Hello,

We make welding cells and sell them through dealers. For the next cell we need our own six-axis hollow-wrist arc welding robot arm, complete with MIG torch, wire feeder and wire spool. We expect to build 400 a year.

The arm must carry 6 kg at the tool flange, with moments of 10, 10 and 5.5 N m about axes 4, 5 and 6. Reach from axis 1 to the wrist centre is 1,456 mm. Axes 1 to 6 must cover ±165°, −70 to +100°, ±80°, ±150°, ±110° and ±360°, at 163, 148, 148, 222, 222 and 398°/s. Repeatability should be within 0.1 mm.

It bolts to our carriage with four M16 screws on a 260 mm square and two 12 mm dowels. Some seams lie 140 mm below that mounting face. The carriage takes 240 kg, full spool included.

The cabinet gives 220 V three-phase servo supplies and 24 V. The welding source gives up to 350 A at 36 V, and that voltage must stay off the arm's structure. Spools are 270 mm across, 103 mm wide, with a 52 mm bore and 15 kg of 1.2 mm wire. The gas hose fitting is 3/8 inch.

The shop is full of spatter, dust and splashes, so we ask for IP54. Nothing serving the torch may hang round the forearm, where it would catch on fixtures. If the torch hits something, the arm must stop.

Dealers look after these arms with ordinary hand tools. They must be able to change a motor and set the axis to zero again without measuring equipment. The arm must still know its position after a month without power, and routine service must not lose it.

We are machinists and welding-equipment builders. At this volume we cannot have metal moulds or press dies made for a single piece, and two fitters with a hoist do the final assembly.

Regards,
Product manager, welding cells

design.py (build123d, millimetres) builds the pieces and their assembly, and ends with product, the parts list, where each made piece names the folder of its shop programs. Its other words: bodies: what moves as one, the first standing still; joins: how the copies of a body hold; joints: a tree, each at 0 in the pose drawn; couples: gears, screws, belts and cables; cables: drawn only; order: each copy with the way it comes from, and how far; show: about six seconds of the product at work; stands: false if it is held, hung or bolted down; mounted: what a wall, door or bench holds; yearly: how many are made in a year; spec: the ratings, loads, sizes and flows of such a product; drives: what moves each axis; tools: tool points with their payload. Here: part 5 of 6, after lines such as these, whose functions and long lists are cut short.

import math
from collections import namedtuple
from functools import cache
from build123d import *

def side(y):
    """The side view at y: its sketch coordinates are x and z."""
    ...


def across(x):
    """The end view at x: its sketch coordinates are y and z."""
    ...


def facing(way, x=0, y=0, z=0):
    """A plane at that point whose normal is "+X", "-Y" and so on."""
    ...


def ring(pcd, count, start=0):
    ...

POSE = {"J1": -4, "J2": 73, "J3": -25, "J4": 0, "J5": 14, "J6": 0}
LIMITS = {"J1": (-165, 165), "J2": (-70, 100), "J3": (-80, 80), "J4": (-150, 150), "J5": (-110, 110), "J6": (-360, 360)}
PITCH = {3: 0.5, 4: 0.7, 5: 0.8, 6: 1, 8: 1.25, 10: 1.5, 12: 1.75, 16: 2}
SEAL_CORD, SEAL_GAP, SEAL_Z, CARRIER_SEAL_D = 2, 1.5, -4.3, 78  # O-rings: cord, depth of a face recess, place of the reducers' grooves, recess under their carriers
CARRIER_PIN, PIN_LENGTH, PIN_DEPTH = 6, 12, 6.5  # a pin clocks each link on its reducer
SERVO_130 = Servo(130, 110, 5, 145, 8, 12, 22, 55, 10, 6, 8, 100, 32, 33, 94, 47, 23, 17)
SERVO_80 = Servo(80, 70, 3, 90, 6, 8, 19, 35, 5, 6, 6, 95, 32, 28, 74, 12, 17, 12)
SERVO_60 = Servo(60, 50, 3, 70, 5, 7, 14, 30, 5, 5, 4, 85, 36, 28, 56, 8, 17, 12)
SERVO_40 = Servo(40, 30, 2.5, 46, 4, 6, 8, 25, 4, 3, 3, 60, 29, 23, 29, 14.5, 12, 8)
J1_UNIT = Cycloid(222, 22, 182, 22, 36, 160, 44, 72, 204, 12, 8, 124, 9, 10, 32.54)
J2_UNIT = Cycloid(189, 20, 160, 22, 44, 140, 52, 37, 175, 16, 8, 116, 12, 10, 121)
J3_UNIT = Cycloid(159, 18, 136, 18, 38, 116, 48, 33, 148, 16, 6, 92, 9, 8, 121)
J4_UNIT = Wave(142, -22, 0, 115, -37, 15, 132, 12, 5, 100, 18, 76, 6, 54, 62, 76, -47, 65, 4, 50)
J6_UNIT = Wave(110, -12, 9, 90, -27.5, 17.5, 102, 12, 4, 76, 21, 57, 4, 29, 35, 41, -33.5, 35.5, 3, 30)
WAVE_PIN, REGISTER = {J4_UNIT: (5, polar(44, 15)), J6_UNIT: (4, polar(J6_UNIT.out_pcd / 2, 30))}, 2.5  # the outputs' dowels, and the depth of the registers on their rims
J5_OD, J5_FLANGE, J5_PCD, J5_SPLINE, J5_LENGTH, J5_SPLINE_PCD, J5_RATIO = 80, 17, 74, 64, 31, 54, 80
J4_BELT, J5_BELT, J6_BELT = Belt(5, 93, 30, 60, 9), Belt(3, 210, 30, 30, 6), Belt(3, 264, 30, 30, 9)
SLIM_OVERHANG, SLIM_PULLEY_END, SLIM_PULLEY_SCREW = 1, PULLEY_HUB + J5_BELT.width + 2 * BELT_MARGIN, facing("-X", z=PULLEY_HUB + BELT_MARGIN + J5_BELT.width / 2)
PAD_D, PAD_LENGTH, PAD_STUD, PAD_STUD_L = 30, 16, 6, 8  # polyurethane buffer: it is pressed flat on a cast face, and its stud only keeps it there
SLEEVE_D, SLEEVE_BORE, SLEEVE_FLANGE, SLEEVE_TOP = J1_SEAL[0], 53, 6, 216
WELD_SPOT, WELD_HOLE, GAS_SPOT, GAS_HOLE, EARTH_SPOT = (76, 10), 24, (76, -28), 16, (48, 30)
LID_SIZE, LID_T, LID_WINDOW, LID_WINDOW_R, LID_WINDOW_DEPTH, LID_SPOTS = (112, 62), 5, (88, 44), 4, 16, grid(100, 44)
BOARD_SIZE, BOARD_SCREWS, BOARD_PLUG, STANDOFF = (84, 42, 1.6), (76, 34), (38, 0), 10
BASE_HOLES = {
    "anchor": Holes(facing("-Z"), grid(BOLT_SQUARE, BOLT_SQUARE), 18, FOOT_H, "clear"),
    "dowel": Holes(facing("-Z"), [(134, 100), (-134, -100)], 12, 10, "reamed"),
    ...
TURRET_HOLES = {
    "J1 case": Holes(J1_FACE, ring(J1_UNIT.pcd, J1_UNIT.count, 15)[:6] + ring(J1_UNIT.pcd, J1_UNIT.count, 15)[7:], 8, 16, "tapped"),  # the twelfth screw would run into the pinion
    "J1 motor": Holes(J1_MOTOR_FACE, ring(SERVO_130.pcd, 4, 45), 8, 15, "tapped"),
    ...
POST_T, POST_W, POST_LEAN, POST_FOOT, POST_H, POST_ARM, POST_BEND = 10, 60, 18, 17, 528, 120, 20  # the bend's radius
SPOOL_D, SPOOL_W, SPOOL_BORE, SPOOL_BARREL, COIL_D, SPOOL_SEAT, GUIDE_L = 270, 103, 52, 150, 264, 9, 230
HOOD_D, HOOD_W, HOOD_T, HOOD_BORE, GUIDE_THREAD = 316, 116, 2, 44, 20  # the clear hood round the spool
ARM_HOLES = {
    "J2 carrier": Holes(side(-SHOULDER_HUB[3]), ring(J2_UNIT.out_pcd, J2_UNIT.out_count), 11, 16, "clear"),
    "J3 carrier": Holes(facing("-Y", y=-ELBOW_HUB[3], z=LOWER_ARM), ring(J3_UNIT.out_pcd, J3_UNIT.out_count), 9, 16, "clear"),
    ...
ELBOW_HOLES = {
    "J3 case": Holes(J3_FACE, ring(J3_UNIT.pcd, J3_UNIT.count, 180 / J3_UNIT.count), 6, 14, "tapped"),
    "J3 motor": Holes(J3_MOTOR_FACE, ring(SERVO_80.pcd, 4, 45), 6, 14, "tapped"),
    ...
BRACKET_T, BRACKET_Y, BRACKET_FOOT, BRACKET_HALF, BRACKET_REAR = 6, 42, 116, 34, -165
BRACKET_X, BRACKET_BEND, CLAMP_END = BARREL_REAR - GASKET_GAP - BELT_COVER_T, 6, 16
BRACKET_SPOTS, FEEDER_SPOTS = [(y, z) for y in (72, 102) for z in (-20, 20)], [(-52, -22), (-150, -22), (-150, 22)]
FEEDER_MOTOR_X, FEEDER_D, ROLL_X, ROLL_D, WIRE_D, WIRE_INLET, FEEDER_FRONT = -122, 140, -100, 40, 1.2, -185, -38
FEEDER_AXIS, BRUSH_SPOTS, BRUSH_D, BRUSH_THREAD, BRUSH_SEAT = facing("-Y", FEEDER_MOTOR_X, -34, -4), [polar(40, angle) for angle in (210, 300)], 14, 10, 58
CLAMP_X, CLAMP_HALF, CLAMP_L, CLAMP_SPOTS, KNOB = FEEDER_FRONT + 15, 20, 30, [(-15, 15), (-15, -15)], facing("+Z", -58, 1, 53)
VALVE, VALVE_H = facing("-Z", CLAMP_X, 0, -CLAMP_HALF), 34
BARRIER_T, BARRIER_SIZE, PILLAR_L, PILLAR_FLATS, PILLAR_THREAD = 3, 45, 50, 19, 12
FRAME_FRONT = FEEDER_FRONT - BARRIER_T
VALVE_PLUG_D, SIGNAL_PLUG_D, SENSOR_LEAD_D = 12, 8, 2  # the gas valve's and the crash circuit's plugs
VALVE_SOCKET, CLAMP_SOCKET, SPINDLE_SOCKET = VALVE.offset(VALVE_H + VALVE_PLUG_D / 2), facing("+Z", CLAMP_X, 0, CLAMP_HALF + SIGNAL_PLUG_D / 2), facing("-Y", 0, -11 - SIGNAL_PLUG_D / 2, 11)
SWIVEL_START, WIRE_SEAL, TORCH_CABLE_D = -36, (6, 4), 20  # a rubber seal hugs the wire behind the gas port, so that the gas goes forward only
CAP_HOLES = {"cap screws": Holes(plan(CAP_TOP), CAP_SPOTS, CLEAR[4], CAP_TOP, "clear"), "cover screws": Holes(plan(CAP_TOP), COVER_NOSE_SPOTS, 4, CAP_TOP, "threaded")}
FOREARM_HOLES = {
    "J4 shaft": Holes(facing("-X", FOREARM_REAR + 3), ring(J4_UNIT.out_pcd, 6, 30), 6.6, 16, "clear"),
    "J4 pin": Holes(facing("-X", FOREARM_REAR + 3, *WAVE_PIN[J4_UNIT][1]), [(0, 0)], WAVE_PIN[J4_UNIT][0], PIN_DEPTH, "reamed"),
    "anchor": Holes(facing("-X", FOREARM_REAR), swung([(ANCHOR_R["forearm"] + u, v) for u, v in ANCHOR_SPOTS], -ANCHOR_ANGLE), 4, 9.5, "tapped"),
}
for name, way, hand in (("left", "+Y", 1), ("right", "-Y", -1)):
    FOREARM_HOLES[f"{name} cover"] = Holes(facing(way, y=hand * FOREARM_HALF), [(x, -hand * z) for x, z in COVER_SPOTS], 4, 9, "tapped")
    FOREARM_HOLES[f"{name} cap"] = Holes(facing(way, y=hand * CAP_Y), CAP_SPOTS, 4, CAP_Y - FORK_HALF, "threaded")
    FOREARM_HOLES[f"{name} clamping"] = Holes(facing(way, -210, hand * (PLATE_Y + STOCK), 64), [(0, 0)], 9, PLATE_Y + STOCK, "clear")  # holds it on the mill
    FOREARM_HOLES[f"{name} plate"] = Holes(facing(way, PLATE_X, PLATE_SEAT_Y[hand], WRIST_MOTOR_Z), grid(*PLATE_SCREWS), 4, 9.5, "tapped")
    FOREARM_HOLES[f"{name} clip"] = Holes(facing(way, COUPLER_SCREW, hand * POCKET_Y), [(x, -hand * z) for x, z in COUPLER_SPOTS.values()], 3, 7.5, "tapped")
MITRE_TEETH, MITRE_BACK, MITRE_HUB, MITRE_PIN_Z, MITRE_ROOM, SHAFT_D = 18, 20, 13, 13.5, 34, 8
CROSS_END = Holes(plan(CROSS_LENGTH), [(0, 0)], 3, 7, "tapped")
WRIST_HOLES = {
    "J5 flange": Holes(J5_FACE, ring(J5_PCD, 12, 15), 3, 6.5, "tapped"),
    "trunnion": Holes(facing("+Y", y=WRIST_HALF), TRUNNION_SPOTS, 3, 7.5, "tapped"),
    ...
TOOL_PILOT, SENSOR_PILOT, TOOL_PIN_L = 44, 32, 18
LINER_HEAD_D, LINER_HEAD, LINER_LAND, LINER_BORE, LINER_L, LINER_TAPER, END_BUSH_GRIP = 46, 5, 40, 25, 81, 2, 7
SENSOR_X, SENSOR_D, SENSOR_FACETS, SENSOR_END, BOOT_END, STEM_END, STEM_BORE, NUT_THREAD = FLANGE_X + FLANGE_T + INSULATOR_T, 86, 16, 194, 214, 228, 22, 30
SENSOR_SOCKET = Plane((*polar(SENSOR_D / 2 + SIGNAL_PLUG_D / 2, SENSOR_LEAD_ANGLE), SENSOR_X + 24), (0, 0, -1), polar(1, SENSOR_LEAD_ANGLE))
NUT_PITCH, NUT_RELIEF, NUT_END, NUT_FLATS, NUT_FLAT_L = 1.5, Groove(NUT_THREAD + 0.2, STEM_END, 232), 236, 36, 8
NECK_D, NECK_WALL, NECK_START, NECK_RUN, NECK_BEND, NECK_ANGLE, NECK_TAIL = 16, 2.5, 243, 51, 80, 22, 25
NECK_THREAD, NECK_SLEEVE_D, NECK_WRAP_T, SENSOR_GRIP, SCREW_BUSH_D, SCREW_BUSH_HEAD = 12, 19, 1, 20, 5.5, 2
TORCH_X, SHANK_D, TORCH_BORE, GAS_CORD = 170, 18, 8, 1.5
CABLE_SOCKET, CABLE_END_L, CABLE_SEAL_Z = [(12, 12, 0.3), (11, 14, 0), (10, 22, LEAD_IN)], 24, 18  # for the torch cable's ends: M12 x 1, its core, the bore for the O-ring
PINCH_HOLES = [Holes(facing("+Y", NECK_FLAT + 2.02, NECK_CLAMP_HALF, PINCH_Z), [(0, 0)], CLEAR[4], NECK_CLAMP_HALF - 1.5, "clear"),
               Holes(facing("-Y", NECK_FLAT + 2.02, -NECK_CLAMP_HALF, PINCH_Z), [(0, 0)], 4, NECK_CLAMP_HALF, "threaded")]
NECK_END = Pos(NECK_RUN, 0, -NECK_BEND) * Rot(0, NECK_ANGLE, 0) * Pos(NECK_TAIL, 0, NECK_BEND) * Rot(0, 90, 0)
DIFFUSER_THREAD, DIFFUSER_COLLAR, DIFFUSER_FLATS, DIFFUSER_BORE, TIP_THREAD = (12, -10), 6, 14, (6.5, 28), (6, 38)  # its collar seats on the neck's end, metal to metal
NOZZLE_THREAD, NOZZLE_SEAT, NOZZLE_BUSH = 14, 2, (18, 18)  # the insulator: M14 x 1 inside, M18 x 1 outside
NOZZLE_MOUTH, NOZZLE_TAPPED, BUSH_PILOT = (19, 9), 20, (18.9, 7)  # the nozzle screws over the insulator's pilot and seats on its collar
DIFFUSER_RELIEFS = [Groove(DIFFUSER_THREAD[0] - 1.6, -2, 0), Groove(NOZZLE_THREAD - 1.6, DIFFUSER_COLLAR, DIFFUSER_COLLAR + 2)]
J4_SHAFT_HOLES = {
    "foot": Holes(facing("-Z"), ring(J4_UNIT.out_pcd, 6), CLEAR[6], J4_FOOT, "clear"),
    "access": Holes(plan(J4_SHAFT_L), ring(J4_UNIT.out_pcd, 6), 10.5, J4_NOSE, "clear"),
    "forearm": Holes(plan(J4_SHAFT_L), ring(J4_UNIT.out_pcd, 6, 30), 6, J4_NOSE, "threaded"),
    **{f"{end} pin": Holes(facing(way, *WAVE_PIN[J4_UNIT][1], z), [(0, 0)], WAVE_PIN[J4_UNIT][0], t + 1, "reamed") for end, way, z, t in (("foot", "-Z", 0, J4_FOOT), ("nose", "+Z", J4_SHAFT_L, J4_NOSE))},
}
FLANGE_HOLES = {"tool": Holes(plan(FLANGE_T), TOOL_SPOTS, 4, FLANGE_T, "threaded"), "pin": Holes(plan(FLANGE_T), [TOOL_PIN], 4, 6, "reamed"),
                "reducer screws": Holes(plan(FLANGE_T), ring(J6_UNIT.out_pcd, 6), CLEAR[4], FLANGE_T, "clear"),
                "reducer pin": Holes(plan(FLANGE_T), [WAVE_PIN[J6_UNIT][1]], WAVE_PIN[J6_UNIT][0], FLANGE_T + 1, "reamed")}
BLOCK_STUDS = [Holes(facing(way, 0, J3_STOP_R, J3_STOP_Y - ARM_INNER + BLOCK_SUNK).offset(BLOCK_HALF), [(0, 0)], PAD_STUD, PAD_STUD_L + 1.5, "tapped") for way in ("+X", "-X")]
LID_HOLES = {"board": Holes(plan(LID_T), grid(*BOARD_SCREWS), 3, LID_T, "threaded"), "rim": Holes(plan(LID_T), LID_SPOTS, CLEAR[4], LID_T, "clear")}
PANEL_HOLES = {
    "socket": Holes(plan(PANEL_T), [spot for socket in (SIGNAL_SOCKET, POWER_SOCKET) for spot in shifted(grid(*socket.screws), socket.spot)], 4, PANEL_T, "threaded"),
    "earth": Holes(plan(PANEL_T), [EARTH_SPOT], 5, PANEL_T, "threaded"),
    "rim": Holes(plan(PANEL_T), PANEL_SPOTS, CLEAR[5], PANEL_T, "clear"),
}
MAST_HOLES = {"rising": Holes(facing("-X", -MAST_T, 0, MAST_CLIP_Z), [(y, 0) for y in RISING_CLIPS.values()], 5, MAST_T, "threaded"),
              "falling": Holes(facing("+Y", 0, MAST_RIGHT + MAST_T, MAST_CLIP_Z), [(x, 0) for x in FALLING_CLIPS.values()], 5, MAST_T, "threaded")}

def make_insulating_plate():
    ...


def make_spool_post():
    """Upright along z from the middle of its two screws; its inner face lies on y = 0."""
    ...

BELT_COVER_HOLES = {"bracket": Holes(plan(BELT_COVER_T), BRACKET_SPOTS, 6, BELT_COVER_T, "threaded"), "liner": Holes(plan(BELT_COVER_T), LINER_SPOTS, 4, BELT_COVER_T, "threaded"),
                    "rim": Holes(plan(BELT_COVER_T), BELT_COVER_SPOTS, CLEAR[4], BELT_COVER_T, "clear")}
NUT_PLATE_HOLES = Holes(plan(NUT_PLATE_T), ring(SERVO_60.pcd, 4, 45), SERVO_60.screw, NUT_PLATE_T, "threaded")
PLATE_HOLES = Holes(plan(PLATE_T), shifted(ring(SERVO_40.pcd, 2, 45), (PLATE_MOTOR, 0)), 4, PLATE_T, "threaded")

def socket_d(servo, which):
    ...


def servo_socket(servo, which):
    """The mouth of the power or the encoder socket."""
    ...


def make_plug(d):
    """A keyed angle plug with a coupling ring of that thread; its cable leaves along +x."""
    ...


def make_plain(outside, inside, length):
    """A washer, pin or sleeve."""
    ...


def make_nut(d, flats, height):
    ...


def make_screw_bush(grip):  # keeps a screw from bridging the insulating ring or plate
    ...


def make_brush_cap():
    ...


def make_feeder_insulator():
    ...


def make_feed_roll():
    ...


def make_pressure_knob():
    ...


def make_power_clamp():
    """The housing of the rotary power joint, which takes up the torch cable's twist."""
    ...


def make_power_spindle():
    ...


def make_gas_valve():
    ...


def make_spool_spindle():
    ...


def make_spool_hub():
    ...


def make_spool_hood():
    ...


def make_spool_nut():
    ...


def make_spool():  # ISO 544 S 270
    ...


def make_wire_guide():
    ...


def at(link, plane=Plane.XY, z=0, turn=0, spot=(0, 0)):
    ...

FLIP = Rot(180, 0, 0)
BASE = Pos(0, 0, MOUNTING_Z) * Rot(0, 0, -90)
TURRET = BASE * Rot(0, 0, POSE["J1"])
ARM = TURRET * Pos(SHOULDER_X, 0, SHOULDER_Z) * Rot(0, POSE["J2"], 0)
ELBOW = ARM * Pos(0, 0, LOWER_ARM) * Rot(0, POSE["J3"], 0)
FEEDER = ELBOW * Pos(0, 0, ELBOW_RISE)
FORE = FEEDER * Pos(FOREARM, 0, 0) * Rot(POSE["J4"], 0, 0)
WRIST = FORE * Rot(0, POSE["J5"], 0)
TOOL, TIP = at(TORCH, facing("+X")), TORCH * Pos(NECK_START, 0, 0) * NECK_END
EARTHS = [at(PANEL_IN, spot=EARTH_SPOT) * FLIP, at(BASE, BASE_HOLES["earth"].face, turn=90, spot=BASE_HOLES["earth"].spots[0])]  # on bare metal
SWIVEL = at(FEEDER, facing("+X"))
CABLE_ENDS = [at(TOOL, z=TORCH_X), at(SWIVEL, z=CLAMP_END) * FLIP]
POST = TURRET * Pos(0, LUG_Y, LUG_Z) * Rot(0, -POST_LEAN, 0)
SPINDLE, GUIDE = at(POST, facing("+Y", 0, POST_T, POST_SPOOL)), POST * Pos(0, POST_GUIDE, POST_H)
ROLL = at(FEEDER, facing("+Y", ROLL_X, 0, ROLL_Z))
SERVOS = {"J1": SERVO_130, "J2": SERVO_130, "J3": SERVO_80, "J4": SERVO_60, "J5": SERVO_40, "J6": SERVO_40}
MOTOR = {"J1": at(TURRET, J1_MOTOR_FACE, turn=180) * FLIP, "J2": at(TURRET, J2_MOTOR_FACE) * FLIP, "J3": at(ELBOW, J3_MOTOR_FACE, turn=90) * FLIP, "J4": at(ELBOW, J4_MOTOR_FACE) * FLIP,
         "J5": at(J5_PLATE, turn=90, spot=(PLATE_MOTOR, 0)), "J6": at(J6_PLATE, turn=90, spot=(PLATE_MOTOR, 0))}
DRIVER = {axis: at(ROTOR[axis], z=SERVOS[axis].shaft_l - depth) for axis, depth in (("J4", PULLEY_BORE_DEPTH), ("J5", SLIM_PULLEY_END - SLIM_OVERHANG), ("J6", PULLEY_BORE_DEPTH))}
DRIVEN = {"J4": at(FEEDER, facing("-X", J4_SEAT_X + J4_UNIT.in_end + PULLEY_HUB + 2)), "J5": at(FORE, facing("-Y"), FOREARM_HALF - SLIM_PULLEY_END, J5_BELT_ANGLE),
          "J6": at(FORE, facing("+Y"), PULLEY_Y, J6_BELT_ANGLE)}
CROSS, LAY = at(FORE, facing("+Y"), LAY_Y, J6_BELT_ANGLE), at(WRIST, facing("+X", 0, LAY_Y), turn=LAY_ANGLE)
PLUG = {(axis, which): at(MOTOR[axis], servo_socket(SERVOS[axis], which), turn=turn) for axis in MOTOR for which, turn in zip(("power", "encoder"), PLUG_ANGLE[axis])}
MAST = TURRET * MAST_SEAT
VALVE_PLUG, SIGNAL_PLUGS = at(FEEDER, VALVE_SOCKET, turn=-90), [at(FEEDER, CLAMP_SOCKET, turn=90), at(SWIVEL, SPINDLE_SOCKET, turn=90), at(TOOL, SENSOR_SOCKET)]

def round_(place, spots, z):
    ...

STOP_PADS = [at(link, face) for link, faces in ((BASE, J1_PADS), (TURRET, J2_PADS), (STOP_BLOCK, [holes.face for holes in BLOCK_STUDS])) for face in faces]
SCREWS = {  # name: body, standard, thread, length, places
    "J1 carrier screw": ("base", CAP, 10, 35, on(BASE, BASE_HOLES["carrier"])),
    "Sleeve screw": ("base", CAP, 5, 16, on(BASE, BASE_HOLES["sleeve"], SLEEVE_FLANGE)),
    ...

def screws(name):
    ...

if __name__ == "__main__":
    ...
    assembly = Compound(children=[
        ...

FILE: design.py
        *[place * make_brush_cap() for place in round_(at(FEEDER, FEEDER_AXIS), BRUSH_SPOTS, BRUSH_SEAT)],  # Brush cap
        ROLL * make_feed_roll(),  # Feed roll-1
        at(FEEDER, KNOB) * make_pressure_knob(),  # Pressure knob-1
        *[at(FEEDER, facing("+Y", x, BRACKET_Y - PILLAR_L, z)) * make_feeder_insulator() for x, z in FEEDER_SPOTS],  # Feeder insulator
        at(SWIVEL, z=FRAME_FRONT) * make_insulating_plate(),  # Insulating plate-1
        *[place * make_screw_bush(CLAMP_L + BARRIER_T) for place in round_(SWIVEL, CLAMP_SPOTS, FEEDER_FRONT + CLAMP_L)],  # Clamp bush
        FEEDER * make_power_clamp(),  # Power clamp-1
        SWIVEL * make_power_spindle(),  # Power spindle-1
        at(SWIVEL, z=SWIVEL_START + 2) * make_plain(WIRE_SEAL[0] + 0.8, WIRE_D - 0.2, WIRE_SEAL[1]),  # Wire seal-1
        FEEDER * make_gas_valve(),  # Gas valve-1
        VALVE_PLUG * make_plug(VALVE_PLUG_D),  # Valve plug-1
        *[place * make_plug(SIGNAL_PLUG_D) for place in SIGNAL_PLUGS],  # Sensor plug
        POST * make_spool_post(),  # Spool post-1
        SPINDLE * make_spool_spindle(),  # Spool spindle-1
        SPINDLE * make_spool_hood(),  # Spool hood-1
        SPINDLE * make_spool_hub(),  # Spool hub-1
        at(SPINDLE, z=SPOOL_SEAT) * make_spool(),  # Spool-1
        at(SPINDLE, z=SPOOL_SEAT + 5) * make_plain(COIL_D, SPOOL_BARREL, SPOOL_W - 10),  # Wire coil-1
        at(SPINDLE, z=SPOOL_SEAT + SPOOL_W) * make_spool_nut(),  # Spool nut-1
        GUIDE * make_wire_guide(),  # Wire guide-1
        at(GUIDE * FLIP, z=POST_T) * make_nut(GUIDE_THREAD, 24, 9),  # Guide nut-1
        *screws("J1 carrier screw"),  # J1 carrier screw
        *screws("Sleeve screw"),  # Sleeve screw
        *screws("Bottom plate screw"),  # Bottom plate screw
        *screws("Connector plate screw"),  # Connector plate screw
        *screws("Socket screw"),  # Socket screw
        *screws("Earth screw"),  # Earth screw
        *screws("Floor clip screw"),  # Floor clip screw
        *screws("Board screw"),  # Board screw
        *screws("Lid screw"),  # Lid screw
        *screws("J1 drain screw"),  # J1 drain screw
        *screws("Anchor bolt"),  # Anchor bolt
        *screws("J1 case screw"),  # J1 case screw
        *screws("J1 motor screw"),  # J1 motor screw
        *screws("J1 pinion screw"),  # J1 pinion screw
        *screws("J2 case screw"),  # J2 case screw
        *screws("J2 motor screw"),  # J2 motor screw
        *screws("J2 gear screw"),  # J2 gear screw
        *screws("J1 vent screw"),  # J1 vent screw
        *screws("J2 vent screw"),  # J2 vent screw
        *screws("Guard screw"),  # Guard screw
        *screws("Guard clip screw"),  # Guard clip screw
        *screws("Mast screw"),  # Mast screw
        *screws("Mast clip screw"),  # Mast clip screw
        *screws("Fence clip screw"),  # Fence clip screw
        *screws("Post screw"),  # Post screw
        *screws("Spindle screw"),  # Spindle screw
        *screws("J2 carrier screw"),  # J2 carrier screw
        *screws("J3 carrier screw"),  # J3 carrier screw
        *screws("J3 stop screw"),  # J3 stop screw
        *screws("Grease drain screw"),  # Grease drain screw
        *screws("Arm clip screw"),  # Arm clip screw
        *screws("Saddle screw"),  # Saddle screw
        *screws("J3 case screw"),  # J3 case screw
        *screws("J3 motor screw"),  # J3 motor screw
        *screws("J3 gear screw"),  # J3 gear screw
        *screws("J3 vent screw"),  # J3 vent screw
        *screws("J4 case screw"),  # J4 case screw
        *screws("J4 motor screw"),  # J4 motor screw
        *screws("J4 motor pulley screw"),  # J4 motor pulley screw
        *screws("J4 ring pulley screw"),  # J4 ring pulley screw
        *screws("Belt cover screw"),  # Belt cover screw
        *screws("J4 liner screw"),  # J4 liner screw
        *screws("Bracket screw"),  # Bracket screw
        *screws("Feeder screw"),  # Feeder screw
        *screws("Power clamp screw"),  # Power clamp screw
        *screws("Junction screw"),  # Junction screw
        *screws("Conduit screw"),  # Conduit screw
        *screws("Elbow anchor screw"),  # Elbow anchor screw
        *screws("Forearm anchor screw"),  # Forearm anchor screw
        *screws("Left clip screw"),  # Left clip screw
        *screws("Right clip screw"),  # Right clip screw
        *screws("J4 shaft screw"),  # J4 shaft screw
        *screws("Forearm screw"),  # Forearm screw
        *screws("J5 motor screw"),  # J5 motor screw
        *screws("J6 motor screw"),  # J6 motor screw
        *screws("J5 plate screw"),  # J5 plate screw
        *screws("J6 plate screw"),  # J6 plate screw
        *screws("J5 cap screw"),  # J5 cap screw
        *screws("J6 cap screw"),  # J6 cap screw
        *screws("J5 spline screw"),  # J5 spline screw
        *screws("Right cover screw"),  # Right cover screw
        *screws("Left cover screw"),  # Left cover screw
        *screws("J5 motor pulley screw"),  # J5 motor pulley screw
        *screws("J6 motor pulley screw"),  # J6 motor pulley screw
        *screws("J5 pulley screw"),  # J5 pulley screw
        *screws("J6 pulley screw"),  # J6 pulley screw
        *screws("Wrist inlet screw"),  # Wrist inlet screw
        *screws("Wrist outlet screw"),  # Wrist outlet screw
        *screws("J5 flange screw"),  # J5 flange screw
        *screws("Trunnion screw"),  # Trunnion screw
        *screws("Lay bearing screw"),  # Lay bearing screw
        *screws("J6 case screw"),  # J6 case screw
        *screws("J6 gear screw"),  # J6 gear screw
        *screws("Tool flange screw"),  # Tool flange screw
        *screws("Sensor screw"),  # Sensor screw
        *screws("Neck screw"),  # Neck screw
    ])


# ================================================================ product
RED, BLACK, GLOSS = "#c8182f paint", "#202225 paint", "#0c0d10 paint"
IRON, ALLOY, BAR_ALLOY, STEEL, GEAR_STEEL, BRASS = "ductile iron", "aluminium A356", "aluminium 6061-T6", "mild steel S235", "case-hardening steel 16MnCr5", "brass C360"


def thread(d, start, end, plane=Plane.XY, male=False, pitch=None, spots=((0, 0),)):
    return [{"male": male, "d": d, "pitch": pitch or PITCH[d], "from": list(plane.from_local_coords((*spot, start))), "to": list(plane.from_local_coords((*spot, end)))} for spot in spots]


def tapped(*patterns):
    return [one for holes in patterns if holes.kind in ("tapped", "threaded") for one in thread(holes.d, 0, -holes.depth, holes.face, spots=holes.spots)]


MADE = {  # material, finish, threads
    "Base": (IRON, BLACK, tapped(*BASE_HOLES.values())),
    "Bottom plate": (STEEL, "zinc steel", []),
    "Cable sleeve": ("steel C45", "blackened steel", []),
    **{name: ("rubber NBR", "black rubber", []) for name in ("Connector gasket", "Bottom gasket", "Lid gasket", "Junction gasket", "Belt gasket", "Cover gasket", "Sleeve plug")},
    "Battery lid": (STEEL, BLACK, tapped(*LID_HOLES.values())),
    "Connector plate": (STEEL, BLACK, tapped(*PANEL_HOLES.values())),
    "Battery board": ("FR4", "green plastic", []),
    "J1 pinion": (GEAR_STEEL, "bright steel", []),
    "Turret": (IRON, RED, tapped(*TURRET_HOLES.values())),
    "Cable guard": (STEEL, BLACK, []),
    "Cable mast": (STEEL, BLACK, tapped(*MAST_HOLES.values())),
    "Spool post": ("structural steel S355", BLACK, []),
    "Lower arm": (IRON, RED, tapped(*ARM_HOLES.values())),
    "Stop block": (STEEL, RED, tapped(*BLOCK_STUDS)),
    **{name: ("PA12", "black plastic", []) for name in ("Conduit saddle", "Conduit strap")},
    "Elbow housing": (ALLOY, RED, tapped(*ELBOW_HOLES.values())),
    "Junction cover": (STEEL, RED, []),
    "Belt cover": (STEEL, RED, tapped(*BELT_COVER_HOLES.values())),
    "Nut plate": (STEEL, "zinc steel", tapped(NUT_PLATE_HOLES)),
    "Feeder bracket": (STEEL, BLACK, []),
    "Insulating plate": ("phenolic laminate", "black plastic", []),
    "Coil liner": ("PP", "black plastic", []),
    "Harness anchor": (STEEL, "zinc steel", []),
    "J4 liner": ("acetal (POM)", "black plastic", []),
    "J4 shaft": (BAR_ALLOY, "aluminium", tapped(*J4_SHAFT_HOLES.values())),
    "Forearm": (ALLOY, RED, tapped(*FOREARM_HOLES.values())),
    "Motor plate": (STEEL, "zinc steel", tapped(PLATE_HOLES)),
    "J5 cap": (BAR_ALLOY, RED, tapped(*CAP_HOLES.values())),
    "J6 cap": (BAR_ALLOY, RED, tapped(*CAP_HOLES.values())),
    "Right cover": (STEEL, GLOSS, []),
    "Left cover": (ALLOY, GLOSS, []),
    "Wrist housing": (ALLOY, RED, tapped(*WRIST_HOLES.values())),
    "Trunnion": ("steel C45", "blackened steel", []),
    "Cross shaft": ("steel C45", "blackened steel", tapped(CROSS_END)),
    "Lay shaft": (GEAR_STEEL, "bright steel", []),
    "Lay spacer": ("steel C45", "bright steel", []),
    "Bearing keeper": (STEEL, "zinc steel", []),
    "J6 gear": (GEAR_STEEL, "bright steel", []),
    "J6 liner": ("steel C45", "blackened steel", []),
    "Tool flange": ("steel C45", "blackened steel", tapped(*FLANGE_HOLES.values())),
    "Insulating ring": ("phenolic laminate", "black plastic", []),
    "Torch body": (BRASS, "brass", thread(CABLE_SOCKET[0][0], TORCH_X, TORCH_X + CABLE_SOCKET[0][1], pitch=1) + tapped(*PINCH_HOLES)),
    "Torch sleeve": ("phenolic laminate", "black plastic", []),
    "Torch nut": (BRASS, "nickel", thread(NUT_THREAD, BOOT_END + 1, STEM_END, pitch=NUT_PITCH)),
    "Torch neck": ("copper", "copper", thread(DIFFUSER_THREAD[0], 0, -NECK_THREAD, Plane(NECK_END), pitch=1)),
    "Gas diffuser": (BRASS, "brass", thread(*DIFFUSER_THREAD, DIFFUSER_RELIEFS[0].start, male=True, pitch=1) + thread(NOZZLE_THREAD, NOZZLE_BUSH[1], DIFFUSER_RELIEFS[1].end, male=True, pitch=1)
                     + thread(*TIP_THREAD, DIFFUSER_BORE[1])),
    "Gas nozzle": ("copper", "copper", thread(NOZZLE_BUSH[0], NOZZLE_MOUTH[1], NOZZLE_TAPPED, pitch=1)),
}


def unit(name, **parts):
    """The pieces of one bought unit, each with its material, finish, grams and threads."""
    return {piece.replace("_", " "): {"bought": name, "material": material, "finish": finish, "grams": grams, **({"threads": threads[0]} if threads else {})}
            for piece, (material, finish, grams, *threads) in parts.items()}


def socket_thread(d, mouth):
    return thread(d, 0, -0.4 * d, mouth, True, 1)


def servo_unit(prefix, rating, servo, grams):
    def socket(which):
        return socket_thread(socket_d(servo, which), servo_socket(servo, which))

    return unit(f"AC servo motor {servo.square} flange, 220 V {rating}, with shaft seal, 24 V holding brake and 17-bit absolute encoder", **{
        f"{prefix} stator": ("steel", BLACK, 0.58 * grams, socket("power")),
        f"{prefix} rotor": ("steel", "bright steel", 0.22 * grams, thread(servo.end_screw, servo.shaft_l, servo.shaft_l - 2.5 * servo.end_screw)),
        f"{prefix} brake": ("steel", BLACK, 0.16 * grams), f"{prefix} encoder": ("aluminium", BLACK, 0.04 * grams, socket("encoder"))})


def carrier_threads(u):
    return thread(u.out_screw, u.face, u.face - 2 * u.out_screw, spots=ring(u.out_pcd, getattr(u, "out_count", 6)))


def input_threads(u):
    return thread(u.in_screw, u.in_end, u.back - 1, spots=ring(u.in_pcd, 6))


HARD, BRIGHT = "alloy steel", "bright steel"
BOUGHT = {
    **servo_unit("Large motor", "2 kW 7.7 N m", SERVO_130, 8500), **servo_unit("J3 motor", "1 kW 3.2 N m", SERVO_80, 3800),
    **servo_unit("J4 motor", "400 W 1.27 N m, 3000 rpm rated and 6000 at most", SERVO_60, 1800), **servo_unit("Wrist motor", "150 W 0.48 N m, 3000 rpm rated and 6000 at most", SERVO_40, 750),
    **unit("hollow cycloidal reducer 50C, 32.54 to 1, 490 N m, with main bearings, seal and centre gear m2 z80", J1_reducer_case=(HARD, "grey steel", 5600),
           J1_reducer_carrier=(HARD, BRIGHT, 8400, carrier_threads(J1_UNIT)), J1_centre_gear=(HARD, BRIGHT, 2500)),
    **unit("cycloidal reducer 80N, 121 to 1, 784 N m, with main bearings, seal and input gear", J2_reducer_case=(HARD, RED, 3000),
           J2_reducer_carrier=(HARD, BRIGHT, 6300, carrier_threads(J2_UNIT)), J2_input_gear=(HARD, BRIGHT, 340)),
    **unit("cycloidal reducer 42N, 121 to 1, 412 N m, with main bearings, seal and input gear", J3_reducer_case=(HARD, RED, 2000),
           J3_reducer_carrier=(HARD, BRIGHT, 4300, carrier_threads(J3_UNIT)), J3_input_gear=(HARD, BRIGHT, 230)),
    **unit("strain wave reducer, large-bore hollow unit 32, 50 to 1, 76 N m, bore 54, with crossed roller bearing", J4_reducer_housing=(HARD, "grey steel", 2400),
           J4_reducer_output=(HARD, BRIGHT, 550, carrier_threads(J4_UNIT)), J4_wave_generator=(HARD, BRIGHT, 550, input_threads(J4_UNIT))),
    **unit("strain wave reducer, shaft input unit 17, 80 to 1, 22 N m, with crossed roller bearing", J5_reducer_output=(HARD, "grey steel", 400),
           J5_circular_spline=(HARD, BRIGHT, 390, thread(3, J5_LENGTH, J5_LENGTH - 8, spots=ring(J5_SPLINE_PCD, 12))), J5_wave_generator=(HARD, BRIGHT, 140)),
    **unit("strain wave reducer, hollow unit 25 with 110 flange, 30 to 1, 27 N m, bore 29, with crossed roller bearing", J6_reducer_housing=(HARD, "blackened steel", 1400),
           J6_reducer_output=(HARD, "blackened steel", 420, carrier_threads(J6_UNIT)), J6_wave_generator=(HARD, BRIGHT, 230, input_threads(J6_UNIT))),
    **unit("timing pulley HTD 5M, 30 teeth, one flange, bore 14 with keyway", J4_motor_pulley=("aluminium 6061", "aluminium", 60)),
    **unit("timing pulley HTD 5M, 60 teeth, one flange, face mounted, bore 55", J4_ring_pulley=("aluminium 6061", "aluminium", 150)),
    **unit("timing pulley HTD 3M, 30 teeth, one flange, hubless, bore 8 with keyway", J5_pulley=("aluminium 6061", "aluminium", 15, thread(3, 12, SHAFT_D / 2, SLIM_PULLEY_SCREW))),
    **unit("timing pulley HTD 3M, 30 teeth, flange at the hub, bore 8 with keyway", J6_motor_pulley=("aluminium 6061", "aluminium", 22)),
    **unit("timing pulley HTD 3M, 30 teeth, outer flange, hubless, bore 8 with keyway", J6_pulley=("aluminium 6061", "aluminium", 19)),
    **{f"{axis} belt": {"bought": f"timing belt round-tooth {belt.pitch} mm, {belt.width} wide, endless, {belt.pitch * belt.teeth} long, {belt.teeth} teeth", "material": "rubber", "finish": "black rubber",
                        "grams": 15} for axis, belt in (("J4", J4_BELT), ("J5", J5_BELT), ("J6", J6_BELT))},
    **unit(f"mitre bevel gear, module 1, {MITRE_TEETH} teeth, hardened, bore 8, hub cross drilled", Mitre_gear=(HARD, BRIGHT, 10)),
    **unit("slotted spring pin ISO 8752 2.5 x 12, heavy duty, 4.38 kN", Mitre_pin=("spring steel", "blackened steel", 0.3)),
    **unit("wave spring washer for bearing 608, 21.6 x 17.8 x 0.3, 30 N", Lay_shaft_wave_washer=("spring steel", "blackened steel", 0.3)),
    **unit("wave spring washer for bearing 626, 18.6 x 15.3 x 0.25, 25 N", Cross_shaft_wave_washer=("spring steel", "blackened steel", 0.2)),
    **unit("wave spring washer for bearing 6004, 41.6 x 35 x 0.5, 75 N", Trunnion_wave_washer=("spring steel", "blackened steel", 1.6)),
    "Circlip": {"bought": "bore circlip DIN 472 19 x 1, groove 20 x 1.1", "material": "spring steel", "finish": "blackened steel", "grams": 0.8, "flexible": True},
    **unit("thin section bearing 80 x 100 x 10, radial, 15 kN", Centre_gear_bearing_outer=("bearing steel", BRIGHT, 90), Centre_gear_bearing_inner=("bearing steel", BRIGHT, 60)),
    **unit("thin section bearing 30 x 42 x 7, radial, sealed, C3, 2.9 kN", Trunnion_bearing_outer=("bearing steel", BRIGHT, 15), Trunnion_bearing_inner=("bearing steel", BRIGHT, 10)),
    **{f"{name} bearing {which}": {"bought": f"BEARING {size}"} for name, size in (("Shaft", 698), ("Pinion", 608), ("Mitre", 608)) for which in ("outer", "inner")},
    **unit("rotary shaft seal 60 x 80 x 8, type A, nbr", Sleeve_seal=("rubber", "black rubber", 39)), **unit("rotary shaft seal 28 x 37 x 4, single lip, nbr", Liner_seal=("rubber", "black rubber", 3)),
    **unit("rotary shaft seal 8 x 20 x 5, type A, nbr", Cross_shaft_seal=("rubber", "black rubber", 2)), **unit("push-on end bush for 28 mm tube, polyurethane", Liner_end_bush=("TPU", "black rubber", 3)),
    **{f"{name} seal": {"bought": f"ORING {outside - 2 * SEAL_CORD}x{SEAL_CORD}"} for name, outside in (
        ("J1 case", J1_UNIT.body), ("J2 case", J2_UNIT.body), ("J3 case", J3_UNIT.body), ("Carrier", CARRIER_SEAL_D), ("Large motor", SERVO_130.spigot), ("J3 motor", SERVO_80.spigot),
        ("Sleeve flange", SLEEVE_D + 2 * SEAL_CORD), ("J6 case", J6_UNIT.body), ("Trunnion", MITRE_ROOM), ("Liner head", LINER_LAND + 2 * SEAL_CORD))},
    "Cable seal": {"bought": f"ORING {CABLE_SOCKET[2][0] - 2 * GAS_CORD:g}x{GAS_CORD}"}, "Neck seal": {"bought": f"ORING {NECK_D}x{GAS_CORD}"},
    **unit("axial lip seal 145 x 154 x 7, nbr", J4_seal=("rubber", "black rubber", 12)),
    **unit("large washer ISO 7093 M8", Pinion_washer=("steel", "zinc steel", 6)),
    **unit("AA cell holder for circuit boards, with sprung end contacts, two pegs and a changeable lithium cell, 3.6 V 2.4 Ah",
           Cell_holder=("PA6", "black plastic", 5), Lithium_cell=("steel", "zinc steel", 18)),
    **unit("Schottky diode 1 A 40 V, with wire legs", Diode=("copper", "black plastic", 0.3)),
    **unit("serrated lock washer DIN 6798 A 5.3", Earth_lock_washer=("steel", "zinc steel", 0.3)), **unit("ring terminal DIN 46234 5-6", Earth_lug=("copper", "nickel", 1.5)),
    **unit("parallel key DIN 6885 A 2 x 2 x 8", Key=("steel", BRIGHT, 0.3)),
    **unit("polyurethane stop buffer 30 x 16, 90 Shore A, with M6 x 8 stud", Stop_pad=("rubber", "black rubber", 24, thread(PAD_STUD, 0, -PAD_STUD_L, male=True))),
    **unit("grease nipple DIN 71412 A M8", Grease_nipple=("steel", "zinc steel", 6, thread(8, 0, -6, male=True))),
    **unit("P-clip 28, rubber lined", Conduit_clip=("steel", "zinc steel", 15)),
    **unit("P-clip 22, rubber lined", Harness_clip=("steel", "zinc steel", 12)), **unit("P-clip 16, rubber lined", Cable_clip=("steel", "zinc steel", 10)),
    **unit("hexagon standoff M3 x 10, male-female", Standoff=("brass", "brass", 2, thread(3, 0, -LID_T, male=True) + thread(3, STANDOFF, STANDOFF - 6))),
    **unit("heavy-duty bulkhead connector 16B with one side lever, modular: 6 pins 40 A 690 V, 20 pins 16 A 500 V and earth", Power_socket=("aluminium", "grey paint", 260)),
    **unit("heavy-duty bulkhead connector 10B with one side lever, 42 sockets and earth, 10 A 250 V", Signal_socket=("aluminium", "grey paint", 190)),
    **unit("insulated welding panel socket 70 mm2, 400 A", Welding_socket=("brass", "black plastic", 110, thread(WELD_HOLE, 0, -16, male=True, pitch=1.5))),
    **unit("panel nut M24 x 1.5", Welding_socket_nut=("PA6", "black plastic", 4, thread(WELD_HOLE, 0, 6, pitch=1.5))),
    **unit("bulkhead gas fitting 3/8, M16 x 1.5", Gas_port=("brass", "brass", 60, thread(GAS_HOLE, 0, -16, male=True, pitch=1.5))),
    **unit("panel nut M16 x 1.5", Gas_port_nut=("brass", "brass", 5, thread(GAS_HOLE, 0, 5, pitch=1.5))),
    **{f"{size} plug": {"bought": f"keyed angle plug M{d}, {contacts}", "material": "PA6" if "insulated" in contacts else "zinc", "finish": finish, "grams": grams,
                        "threads": thread(d, -0.4 * d, 0, pitch=1)} for size, d, contacts, finish, grams in (
        ("Large", SERVO_130.power, "3 and earth 30 A 630 V, brake pair", "dark grey paint", 110), ("Large encoder", SERVO_130.signal, "8 signal pins", "dark grey paint", 50),
        ("Medium", SERVO_80.power, "3 and earth 20 A 630 V, brake pair", "black plastic", 50), ("Medium encoder", SERVO_80.signal, "8 signal pins", "black plastic", 18),
        ("Small", SERVO_40.power, "M-coded, 5 and earth 8 A 630 V", "black plastic", 18), ("Small encoder", SERVO_40.signal, "6 signal pins", "black plastic", 6),
        ("Valve", VALVE_PLUG_D, "4 pins 4 A 250 V, insulated, two cable entries", "black plastic", 18), ("Sensor", SIGNAL_PLUG_D, "3 pins 3 A, insulated", "black plastic", 6))},
    **unit("in-line plug and socket M12, M-coded, 5 and earth 8 A 630 V", Power_coupler=("PA6", "black plastic", 12)),
    **unit("in-line plug and socket M8, 6 signal pins", Encoder_coupler=("PA6", "black plastic", 5)),
    **{f"{name} coupler clip": {"bought": f"screw-on spring clip for M{d} connectors", "material": "PA6", "finish": "black plastic", "grams": 1, "flexible": True}
       for name, d in (("Power", SERVO_40.power), ("Encoder", SERVO_40.signal))},
    "Cable tie": {"bought": "cable tie 3.6 x 140, heat stabilised", "material": "PA6", "finish": "black plastic", "grams": 0.4, "flexible": True},
    "Glide tape": {"bought": "self-adhesive nylon wear tape 90 x 0.5", "material": "PA6", "finish": "black plastic", "grams": 10, "flexible": True},
    "Neck wrap": {"bought": "self-fusing silicone tape 25 x 0.5, 200 C", "material": "silicone", "finish": "black rubber", "grams": 5, "flexible": True},
    **unit("split flanged gland for 28 mm corrugated conduit, straight", Conduit_gland=("PA6", "black plastic", 30)),
    **unit("split rubber grommet 40 for six leads", Grommet=("rubber", "black rubber", 14)), **unit("split oval rubber cable bush 36 x 18", Harness_bush=("rubber", "black rubber", 4)),
    **unit("split rubber cable bush 22 x 12", Barrel_bush=("rubber", "black rubber", 5)),
    **unit("insulating shoulder bush M4 x 27, laminate", Screw_bush=("phenolic laminate", "black plastic", 0.4)),
    **unit("insulating shoulder bush M4 x 33, laminate", Clamp_bush=("phenolic laminate", "black plastic", 0.5)),
    **unit("standoff insulator 19 x 50, glass-filled polyester, 1.5 kV, M6 stud and M6 insert",
           Feeder_insulator=("PBT-GF30", "black plastic", 32, thread(6, 0, -PILLAR_THREAD, male=True) + thread(6, PILLAR_L, PILLAR_L - PILLAR_THREAD))),
    **unit("robot torch collision sensor, spring seated, 24 V normally closed, with M8 socket", Collision_sensor=("aluminium", "aluminium", 480, socket_thread(SIGNAL_PLUG_D, SENSOR_SOCKET)),
           Sensor_stem=("aluminium", "aluminium", 120, thread(NUT_THREAD, BOOT_END, STEM_END, male=True, pitch=NUT_PITCH)), Sensor_boot=("rubber", "black rubber", 15)),

    **unit("contact tip M6 x 36 for 1.2 mm wire", Contact_tip=("copper", "copper", 12, thread(6, 38, 30, male=True))),
    **unit("robot wire feeder with 24 V 80 W disc motor, gearbox and encoder", Feed_roll=("steel", BRIGHT, 200), Feeder_frame=(
        "aluminium", "aluminium", 3200, thread(6, 0, 14, side(BRACKET_Y - PILLAR_L), spots=FEEDER_SPOTS) + thread(4, 0, -12, across(FRAME_FRONT), spots=CLAMP_SPOTS) + thread(8, 0, -11, KNOB)
        + thread(BRUSH_THREAD, BRUSH_SEAT, BRUSH_SEAT - 8, FEEDER_AXIS, pitch=1, spots=BRUSH_SPOTS)), Brush_cap=("PA6", "black plastic", 2, thread(BRUSH_THREAD, 0, -6, male=True, pitch=1))),
    **unit("sprung pressure knob M8 for wire feeders", Pressure_knob=("PA6", "black plastic", 30, thread(8, 10, -9, male=True))),
    **unit("rotary power joint for hollow-wrist torch cables, endless, 400 A, with gas port M10 x 1, wire seal and two insulated slip rings between M8 sockets",
           Power_clamp=("brass", "brass", 410, thread(10, 0, -10, VALVE, pitch=1) + socket_thread(SIGNAL_PLUG_D, CLAMP_SOCKET)),
           Power_spindle=("brass", "brass", 70, thread(CABLE_SOCKET[0][0], CLAMP_END, CLAMP_END - CABLE_SOCKET[0][1], pitch=1) + socket_thread(SIGNAL_PLUG_D, SPINDLE_SOCKET)),
           Wire_seal=("rubber", "black rubber", 0.2)),
    **unit("crimped end fitting M12 x 1 for 50 mm2 coaxial torch cable", Cable_end=("brass", "brass", 60, thread(CABLE_SOCKET[0][0], 0, CABLE_SOCKET[0][1] - 2, male=True, pitch=1))),
    **unit("gas nozzle insulator M18 x 1, 18 long, glass-silicone with a brass insert M14 x 1", Nozzle_bush=(
        "glass-silicone laminate", "#d8d2c4 plastic", 7, thread(NOZZLE_THREAD, DIFFUSER_COLLAR, NOZZLE_BUSH[1], pitch=1) + thread(*NOZZLE_BUSH, BUSH_PILOT[1], male=True, pitch=1))),
    **unit("silicone-glass insulating sleeve for 16 mm tube, 260 C", Neck_sleeve=("silicone", "black rubber", 9)),
    **unit("solenoid gas valve 24 V 5 W, insulating polyamide body, M10 x 1, with M12 socket",
           Gas_valve=("PA6-GF30", "black plastic", 90, thread(10, 0, -8, VALVE, True, 1) + socket_thread(VALVE_PLUG_D, VALVE_SOCKET))),
    **unit("spool hub with friction brake for 52 mm bores", Spool_spindle=("steel", "zinc steel", 380, thread(10, 0, 20)),
           Spool_hub=("PA6", "black plastic", 220, thread(48, SPOOL_SEAT + SPOOL_W, SPOOL_SEAT + SPOOL_W + 14, male=True, pitch=3))),
    **unit("spool hub hand nut M48 x 3", Spool_nut=("PA6", "black plastic", 30, thread(48, 0, 14, pitch=3))),
    **unit("spool of 1.2 mm welding wire ER70S-6, 15 kg", Spool=("PS", "#2a2a33 plastic", 650), Wire_coil=("steel", "copper", 15000)),
    **unit("insulating wire conduit bulkhead with bend guard, M20 x 1.5", Wire_guide=("PA6", "black plastic", 70, thread(GUIDE_THREAD, 0, -20, male=True, pitch=1.5))),
    **unit("panel nut M20 x 1.5", Guide_nut=("PA6", "black plastic", 2, thread(GUIDE_THREAD, 0, 9, pitch=1.5))), **unit("clear dust hood for 15 kg wire spools", Spool_hood=("PC", "clear", 440)),
    **unit(f"zirconia ceramic dowel pin 4 x {TOOL_PIN_L}", Tool_pin=("ceramic", "white plastic", 1.4)), **unit("zirconia ceramic dowel pin 3 x 6", Torch_pin=("ceramic", "white plastic", 0.3)),
    **unit(f"diamond dowel pin {CARRIER_PIN} p6 x {PIN_LENGTH}, hardened and ground", Carrier_pin=("steel", "bright steel", 2.1)),
    **unit(f"diamond dowel pin {WAVE_PIN[J4_UNIT][0]} p6 x {PIN_LENGTH}, hardened and ground", J4_pin=("steel", "bright steel", 1.5)),
    "J6 pin": {"bought": f"ISO2338 {WAVE_PIN[J6_UNIT][0]}x{PIN_LENGTH}"},
    "Clip nut": {"bought": "ISO7040 M5"}, "Earth washer": {"bought": "ISO7089 M5"}, "Anchor washer": {"bought": "ISO7089 M16", "finish": "blackened steel"},
    **{name: {"bought": f"{standard} M{d}x{length}", "finish": RED if name in ("J2 case screw", "J3 case screw", "J2 carrier screw", "J3 carrier screw") else "blackened steel"}
       for name, (_, standard, d, length, _) in SCREWS.items()},
}


def copies(names):
    """Copies from a list with commas: a screw's name stands for all its copies, another name without a number for its first."""
    return [copy for name in names.split(", ") for copy in ([name] if name[-1].isdigit() or name[0] == "@" else [f"{name}-{k + 1}" for k in range(len(SCREWS[name][4]) if name in SCREWS else 1)])]


MOTOR_COPY = {"J1": "Large motor {}-1", "J2": "Large motor {}-2", "J3": "J3 motor {}-1", "J4": "J4 motor {}-1", "J5": "Wrist motor {}-1", "J6": "Wrist motor {}-2"}


def motor(axis, parts="stator rotor brake encoder"):
    return ", ".join(MOTOR_COPY[axis].format(part) for part in parts.split())


def fixed(*axes):
    return ", ".join(motor(axis, "stator brake encoder") for axis in axes)


def several(name, *numbers):
    return ", ".join(f"{name}-{k}" for k in numbers)


def plug_pairs(size):
    return ", ".join(several(f"{size} {kind}", 1, 2) for kind in ("plug", "encoder plug"))


SCREW_BUSHES, FEEDER_INSULATORS = several("Screw bush", *range(1, 7)), several("Feeder insulator", 1, 2, 3)
BODIES = {  # a belt is listed with the link that carries its pulleys
    "base": "Base, J1 reducer carrier",
    "sleeve plug": "Sleeve plug",
    "turret": f"Turret, J1 reducer case, J1 case seal, Centre gear bearing outer, Sleeve seal, J2 reducer case, J2 case seal, {fixed('J1', 'J2')}, {plug_pairs('Large')}, "
              "Large motor seal-1, Large motor seal-2, Cable guard, Conduit clip, Cable clip-1, Clip nut-1, Clip nut-2, "
              "Cable mast, Conduit clip-2, Conduit clip-3, Harness clip-3, Cable clip-6, Cable clip-7, "
              "Stop pad-3, Stop pad-4, Grease nipple-1, Grease nipple-2, Spool post, Spool hood, Spool spindle, Wire guide, Guide nut",
    "J1 rotor": "Large motor rotor-1, J1 pinion, Pinion washer",
    "J1 input": "J1 centre gear, Centre gear bearing inner",
    "J2 rotor": "Large motor rotor-2, J2 input gear",
    "spool": "Spool hub, Spool, Wire coil, Spool nut",
    "lower arm": f"Lower arm, J2 reducer carrier, J3 reducer carrier, Carrier seal-2, Carrier seal-3, Carrier pin-2, Carrier pin-3, Stop block, Stop pad-5, Stop pad-6, {several('Cable clip', 2, 3, 4)}, "
                 "Conduit saddle-1, Conduit saddle-2, Conduit strap-1, Conduit strap-2",
    "elbow": f"Elbow housing, J3 reducer case, J3 case seal, {fixed('J3', 'J4')}, {plug_pairs('Medium')}, Grease nipple-3, Conduit gland, Junction cover, Grommet, "
             "Junction gasket, Barrel bush, J4 seal, Belt gasket, J3 motor seal, Nut plate, J4 reducer housing, J4 belt, Belt cover, J4 liner, Feeder bracket, Feeder frame, Pressure knob, Power clamp, Gas valve, "
             f"Coil liner, Harness anchor-1, Cable tie-1, Cable tie-2, {FEEDER_INSULATORS}, Insulating plate, Clamp bush-1, Clamp bush-2, Valve plug, Sensor plug-1, Brush cap-1, Brush cap-2",
    "J3 rotor": "J3 motor rotor, J3 input gear",
    "J4 rotor": "J4 motor rotor, J4 motor pulley",
    "J4 input": "J4 wave generator, J4 ring pulley",
    "feed roll": "Feed roll",
    "swivel": "Power spindle, Wire seal, Cable end-2, Cable seal-2, Sensor plug-2",
    "forearm": f"Forearm, J4 reducer output, J4 shaft, {fixed('J5', 'J6')}, {plug_pairs('Small')}, Motor plate-1, Motor plate-2, J5 belt, J6 belt, J5 cap, J6 cap, "
               "J5 circular spline, Trunnion bearing outer, Harness bush, Cover gasket-1, Cover gasket-2, Right cover, Left cover, "
               "J4 pin-1, J4 pin-2, Trunnion wave washer, Power coupler-1, Power coupler-2, Encoder coupler-1, Encoder coupler-2, "
               "Glide tape, Harness anchor-2, Cable tie-3, Cable tie-4, Power coupler clip-1, Power coupler clip-2, Encoder coupler clip-1, Encoder coupler clip-2",
    "J5 rotor": "Wrist motor rotor-1, J5 pulley-1",
    "J5 input": "J5 wave generator, J5 pulley-2",
    "J6 rotor": "Wrist motor rotor-2, J6 motor pulley",
    "wrist": f"Wrist housing, J5 reducer output, Trunnion, Trunnion bearing inner, {several('Shaft bearing outer', 1, 2)}, Pinion bearing outer, Mitre bearing outer, Liner seal, J6 reducer housing, "
             "J6 case seal, Trunnion seal, Bearing keeper, Lay shaft wave washer, Cross shaft wave washer, Circlip, Cross shaft seal",
    "cross shaft": "Cross shaft, Key, Mitre gear-1, Mitre pin-1, J6 pulley, Shaft bearing inner-1, Shaft bearing inner-2",
    "lay shaft": "Lay shaft, Lay spacer, Mitre gear-2, Mitre pin-2, Pinion bearing inner, Mitre bearing inner",
    "J6 input": "J6 wave generator, J6 gear",
    "flange": "J6 reducer output, J6 liner, Tool flange, Tool pin, Insulating ring, Collision sensor, Sensor stem, Sensor boot, Torch body, Torch nut, Torch neck, Nozzle bush, "
              f"J6 pin, Torch sleeve, Cable end-1, Cable seal-1, Neck seal, Neck sleeve, Neck wrap, Torch pin, Gas diffuser, Contact tip, Gas nozzle, {SCREW_BUSHES}, "
              "Liner head seal, Liner end bush, Sensor plug-3",
}


def heading(place, *way):
    return [round(v, 6) for v in ((place * Pos(*way)).position - place.position).normalized()]


def hinge(name, parent, child, place, way=(0, 0, 1), **more):
    limits = {"range": [limit - POSE[name] for limit in LIMITS[name]]} if name in LIMITS else {}
    return {"name": name, "type": "hinge", "on": parent, "moves": child, "at": list(place.position), "axis": heading(place, *way), **limits, **more}


def couple(follows, drive, between, **how):
    return {"follows": follows, "drive": drive, "between": copies(between), **how}


def put(names, place=None, way="+Z", travel=None):
    if place is None and names in SCREWS:
        place, travel = SCREWS[names][4][0], SCREWS[names][3] + 2
    return {"put": copies(names), **({"from": heading(place, *facing(way).z_dir), "travel": travel} if place else {})}


def group(name, *steps):
    return {"group": name, "steps": list(steps)}


def plug_in(axis, size, copy):
    return put(f"{size} plug-{copy}, {size} encoder plug-{copy}", PLUG[axis, "power"], "+Z", SERVOS[axis].power / 2)


def earth_up(k):
    return [put(f"Earth {name}-{k}", EARTHS[k - 1], "+Z", travel) for name, travel in (("lock washer", 5), ("lug", 5), ("washer", 12), ("screw", 14))]


def cable_end(k):
    return [group(f"cable end {k}", put(f"Cable end-{k}"), put(f"Cable seal-{k}", CABLE_ENDS[k - 1], "+Z", 10)), put(f"@cable end {k}", CABLE_ENDS[k - 1], "-Z", 25)]


def moves(place, *steps):
    return [list((place * Pos(*step)).position - place.position) for step in steps]


# The harness is threaded and tied in the open barrel before the J4 reducer goes in through its coil. Each belt goes on with its motor slid in, and the J2 and J3 input gears
# go in on their motors' shafts; the steps show the gears with their reducers and the belts tight
ORDER = [
    put("Base"),
    group("turret", put("Turret"), put("Sleeve seal", TURRET, "-Z", 80), put("Centre gear bearing outer, Centre gear bearing inner", TURRET, "-Z", 70),
          group("J1 reducer", put("J1 reducer case, J1 reducer carrier, J1 centre gear"), put("J1 case seal", TURRET, "+Z", 70)), put("@J1 reducer", TURRET, "-Z", 70), put("J1 case screw")),
    put("Carrier seal-1, Carrier pin-1", BASE, "+Z", 50), put("@turret", BASE, "+Z", 80), put("J1 carrier screw"), put("Sleeve flange seal", BASE, "-Z", 80), put("Cable sleeve", BASE, "-Z", 220), put("Sleeve screw"),
    *(put(f"Stop pad-{k}", STOP_PADS[k - 1], "+Z", PAD_STUD_L + 2) for k in (1, 2, 3, 4)), put("J1 drain screw"), *earth_up(2), put("Sleeve plug", BASE, "+Z", 20),
    put("Grease nipple-1", TURRET, "+Z", 10), put("Grease nipple-2", TURRET, "+Y", 20), put("J1 vent screw"), put("J2 vent screw", TURRET, "+Y", 25),
    group("mast", put("Cable mast"), put("Conduit clip-2, Cable clip-6, Harness clip-3", MAST, "-X", 20), put("Mast clip screw"),
          put("Conduit clip-3, Cable clip-7", MAST, "+Y", 20), put("Fence clip screw")), put("@mast", MAST, "-X", 40), put("Mast screw"),
    group("J1 motor", put(motor("J1")), put("J1 pinion", MOTOR["J1"], "+Z", 50), put("Pinion washer", MOTOR["J1"], "+Z", 10), put("J1 pinion screw")),
    put("Large motor seal-1", TURRET, "+Z", 20), put("@J1 motor", TURRET, "+Z", 80), put("J1 motor screw"), plug_in("J1", "Large", 1),
    group("J2 reducer", put("J2 reducer case, J2 reducer carrier, J2 input gear"), put("J2 case seal", TURRET, "+Y", 50)), put("@J2 reducer", TURRET, "-Y", 80), put("J2 case screw"),
    put("Large motor seal-2", TURRET, "+Y", 30), put(motor("J2"), TURRET, "+Y", 80), put("J2 motor screw"), put("J2 gear screw"), plug_in("J2", "Large", 2),
    group("lower arm", put("Lower arm"), put("Carrier seal-2, Carrier seal-3, Carrier pin-2, Carrier pin-3", ARM, "+Y", 30),
          put("Stop block", ARM, "+Y", 10), put("J3 stop screw"), *(put(f"Stop pad-{k}", STOP_PADS[k - 1], "+Z", PAD_STUD_L + 2) for k in (5, 6))),
    put("@lower arm", ARM, "-Y", 60), put("J2 carrier screw"),
    group("elbow", put("Elbow housing"), put("Grease nipple-3", ELBOW, "+Y", 50), put("J3 vent screw"), put("Harness anchor-1", ELBOW, "+X", 120), put("Elbow anchor screw"),
          put("Coil liner", ELBOW, "+X", 120), {"put": ["Barrel bush-1"], "path": moves(ELBOW, (0, 0, 40), (120, 0, 0))},
          group("J3 reducer", put("J3 reducer case, J3 reducer carrier, J3 input gear"), put("J3 case seal", ELBOW, "+Y", 50)), put("@J3 reducer", ELBOW, "-Y", 80), put("J3 case screw"),
          put("J3 motor seal", ELBOW, "+Y", 50), put(motor("J3"), ELBOW, "+Y", 80), put("J3 motor screw"), put("J3 gear screw")),
    put("@elbow", ARM, "+Y", 80), put("J3 carrier screw"), put("Grease drain screw"),
    put(several("Conduit saddle", 1, 2), ARM, "-Y", 60), put(several("Conduit strap", 1, 2), ARM, "-Y", 30), put("Saddle screw"),
    put("Conduit gland", ELBOW, "-Y", 20), put("Conduit screw"), {"put": copies(several("Cable tie", 1, 2)), "in_place": "tied"},
    group("junction cover", put("Junction cover"), put("Grommet", ELBOW, "+Y", 10)), put("Junction gasket", ELBOW, "+Y", 130),
    put("@junction cover", ELBOW, "+Y", 130), put("Junction screw"), plug_in("J3", "Medium", 1),
    group("J4 reducer", put("J4 reducer housing, J4 reducer output, J4 wave generator"), put("J4 pin-1", ELBOW, "+X", 10),
          put("J4 shaft", ELBOW, "+X", 20), put("J4 shaft screw", ELBOW, "+X", 130), put("J4 pin-2", ELBOW, "+X", 10), {"put": ["Glide tape-1"], "in_place": "wound"}),
    put("@J4 reducer", ELBOW, "-X", 220), put("J4 case screw"), put("J4 seal", ELBOW, "+X", 20),
    put(motor("J4"), ELBOW, "+X", 40), put("Nut plate", ELBOW, "-X", 40), put("J4 motor screw"),
    put("J4 motor pulley", ELBOW, "-X", 40), put("J4 motor pulley screw"), put("J4 belt", ELBOW, "-X", 30),
    put("J4 ring pulley", ELBOW, "-X", 30), put("J4 ring pulley screw"), put("Belt gasket", ELBOW, "-X", 20), plug_in("J4", "Medium", 2),
    put("Belt cover", ELBOW, "-X", 20), put("Belt cover screw"), put("J4 liner", ELBOW, "-X", 100), put("J4 liner screw"),
    group("forearm", put("Forearm"), put("Harness bush", FORE, "-X", 25), put("Harness anchor-2", FORE, "-X", 10), put("Forearm anchor screw"),
          {"put": copies(several("Cable tie", 3, 4)), "in_place": "tied"},
          put("Power coupler clip-1, Encoder coupler clip-1", FORE, "+Y", 20), put("Left clip screw"), put("Power coupler clip-2, Encoder coupler clip-2", FORE, "-Y", 20), put("Right clip screw"),
          group("wrist", put("Wrist housing"), put("Wrist inlet screw"), put("Wrist outlet screw"),
                group("lay shaft", put("Lay shaft"), put("Bearing keeper", LAY, "-Z", 65), put("Pinion bearing outer, Pinion bearing inner", LAY, "-Z", 65), put("Lay spacer", LAY, "-Z", 60),
                      put("Mitre bearing outer, Mitre bearing inner", LAY, "-Z", 20), put("Lay shaft wave washer", LAY, "-Z", 15), put("Mitre gear-2", LAY, "-Z", 15), put("Mitre pin-2", LAY, "+X", 15)),
                put("@lay shaft", LAY, "+Z", 110), put("Lay bearing screw"), put("Liner seal", TOOL, "+Z", 45),
                group("J6 reducer", put("J6 reducer housing, J6 reducer output, J6 wave generator"), put("J6 case seal", TOOL, "-Z", 30), put("J6 gear", TOOL, "-Z", 10), put("J6 gear screw")),
                put("@J6 reducer", TOOL, "+Z", 50), put("J6 case screw")),
          put("@wrist", WRIST, "+X", 120),
          group("J5 reducer", put("J5 reducer output, J5 circular spline, J5 wave generator"), put("J5 pulley-2", FORE, "-Y", 20), put("J5 pulley screw", DRIVEN["J5"], "-X", 14)),
          put("@J5 reducer", FORE, "-Y", 60), put("J5 flange screw"), put("J5 cap", FORE, "-Y", 25), put("J5 spline screw"), put("J5 cap screw"),
          group("trunnion", put("Trunnion"), put("Trunnion seal", CROSS, "-Z", 10), put("Trunnion bearing outer, Trunnion bearing inner", CROSS, "+Z", 10),
                group("cross shaft", put("Cross shaft"), put("Shaft bearing outer-1, Shaft bearing inner-1", CROSS, "-Z", 25), put("Shaft bearing outer-2, Shaft bearing inner-2", CROSS, "+Z", 25)),
                put("@cross shaft", CROSS, "-Z", 45), put("Cross shaft seal", CROSS, "+Z", 20), put("Key", CROSS, "+X", 10),
                put("Cross shaft wave washer", CROSS, "-Z", 15), put("Circlip", CROSS, "-Z", 15), put("Mitre gear-1", CROSS, "-Z", 15), put("Mitre pin-1", CROSS, "+X", 15)),
          put("@trunnion", FORE, "+Y", 45), put("Trunnion screw"), put("Trunnion wave washer", FORE, "+Y", 25), put("J6 cap", FORE, "+Y", 25), put("J6 cap screw"),
          group("J5 motor", put("Motor plate-1"), put(motor("J5"), FORE, "+Y", 30), put("J5 motor screw"), plug_in("J5", "Small", 1)),
          put("@J5 motor", FORE, "-Y", 140), put("J5 plate screw"), put("J5 belt", FORE, "-Y", 20), put("J5 pulley-1", FORE, "-Y", 20), put("J5 motor pulley screw", DRIVER["J5"], "-X", 14),
          group("J6 motor", put("Motor plate-2"), put(motor("J6"), FORE, "-Y", 30), put("J6 motor screw"), plug_in("J6", "Small", 2), put("J6 motor pulley", FORE, "+Y", 20), put("J6 motor pulley screw")),
          put("@J6 motor", FORE, "+Y", 140), put("J6 plate screw"), put("J6 belt", FORE, "+Y", 20), put("J6 pulley", FORE, "+Y", 20), put("J6 pulley screw")),
    put("@forearm", FORE, "+X", 30), put("Forearm screw"), put("Power coupler-1, Encoder coupler-1", FORE, "+Y", 65), put("Power coupler-2, Encoder coupler-2", FORE, "-Y", 65),
    put("Cover gasket-1", FORE, "-Y", 20), put("Right cover", FORE, "-Y", 20), put("Right cover screw"), put("Cover gasket-2", FORE, "+Y", 20), put("Left cover", FORE, "+Y", 20), put("Left cover screw"),
    group("guard", put("Cable guard"), put("Conduit clip, Cable clip-1", TURRET, "+Y", 60), put("Guard clip screw"), put("Clip nut-1, Clip nut-2", TURRET, "+Y", 60)),
    put("@guard", TURRET, "-Y", 60), put("Guard screw"),
    put(several("Cable clip", 2, 3, 4), ARM, "-Y", 20), put("Arm clip screw"),
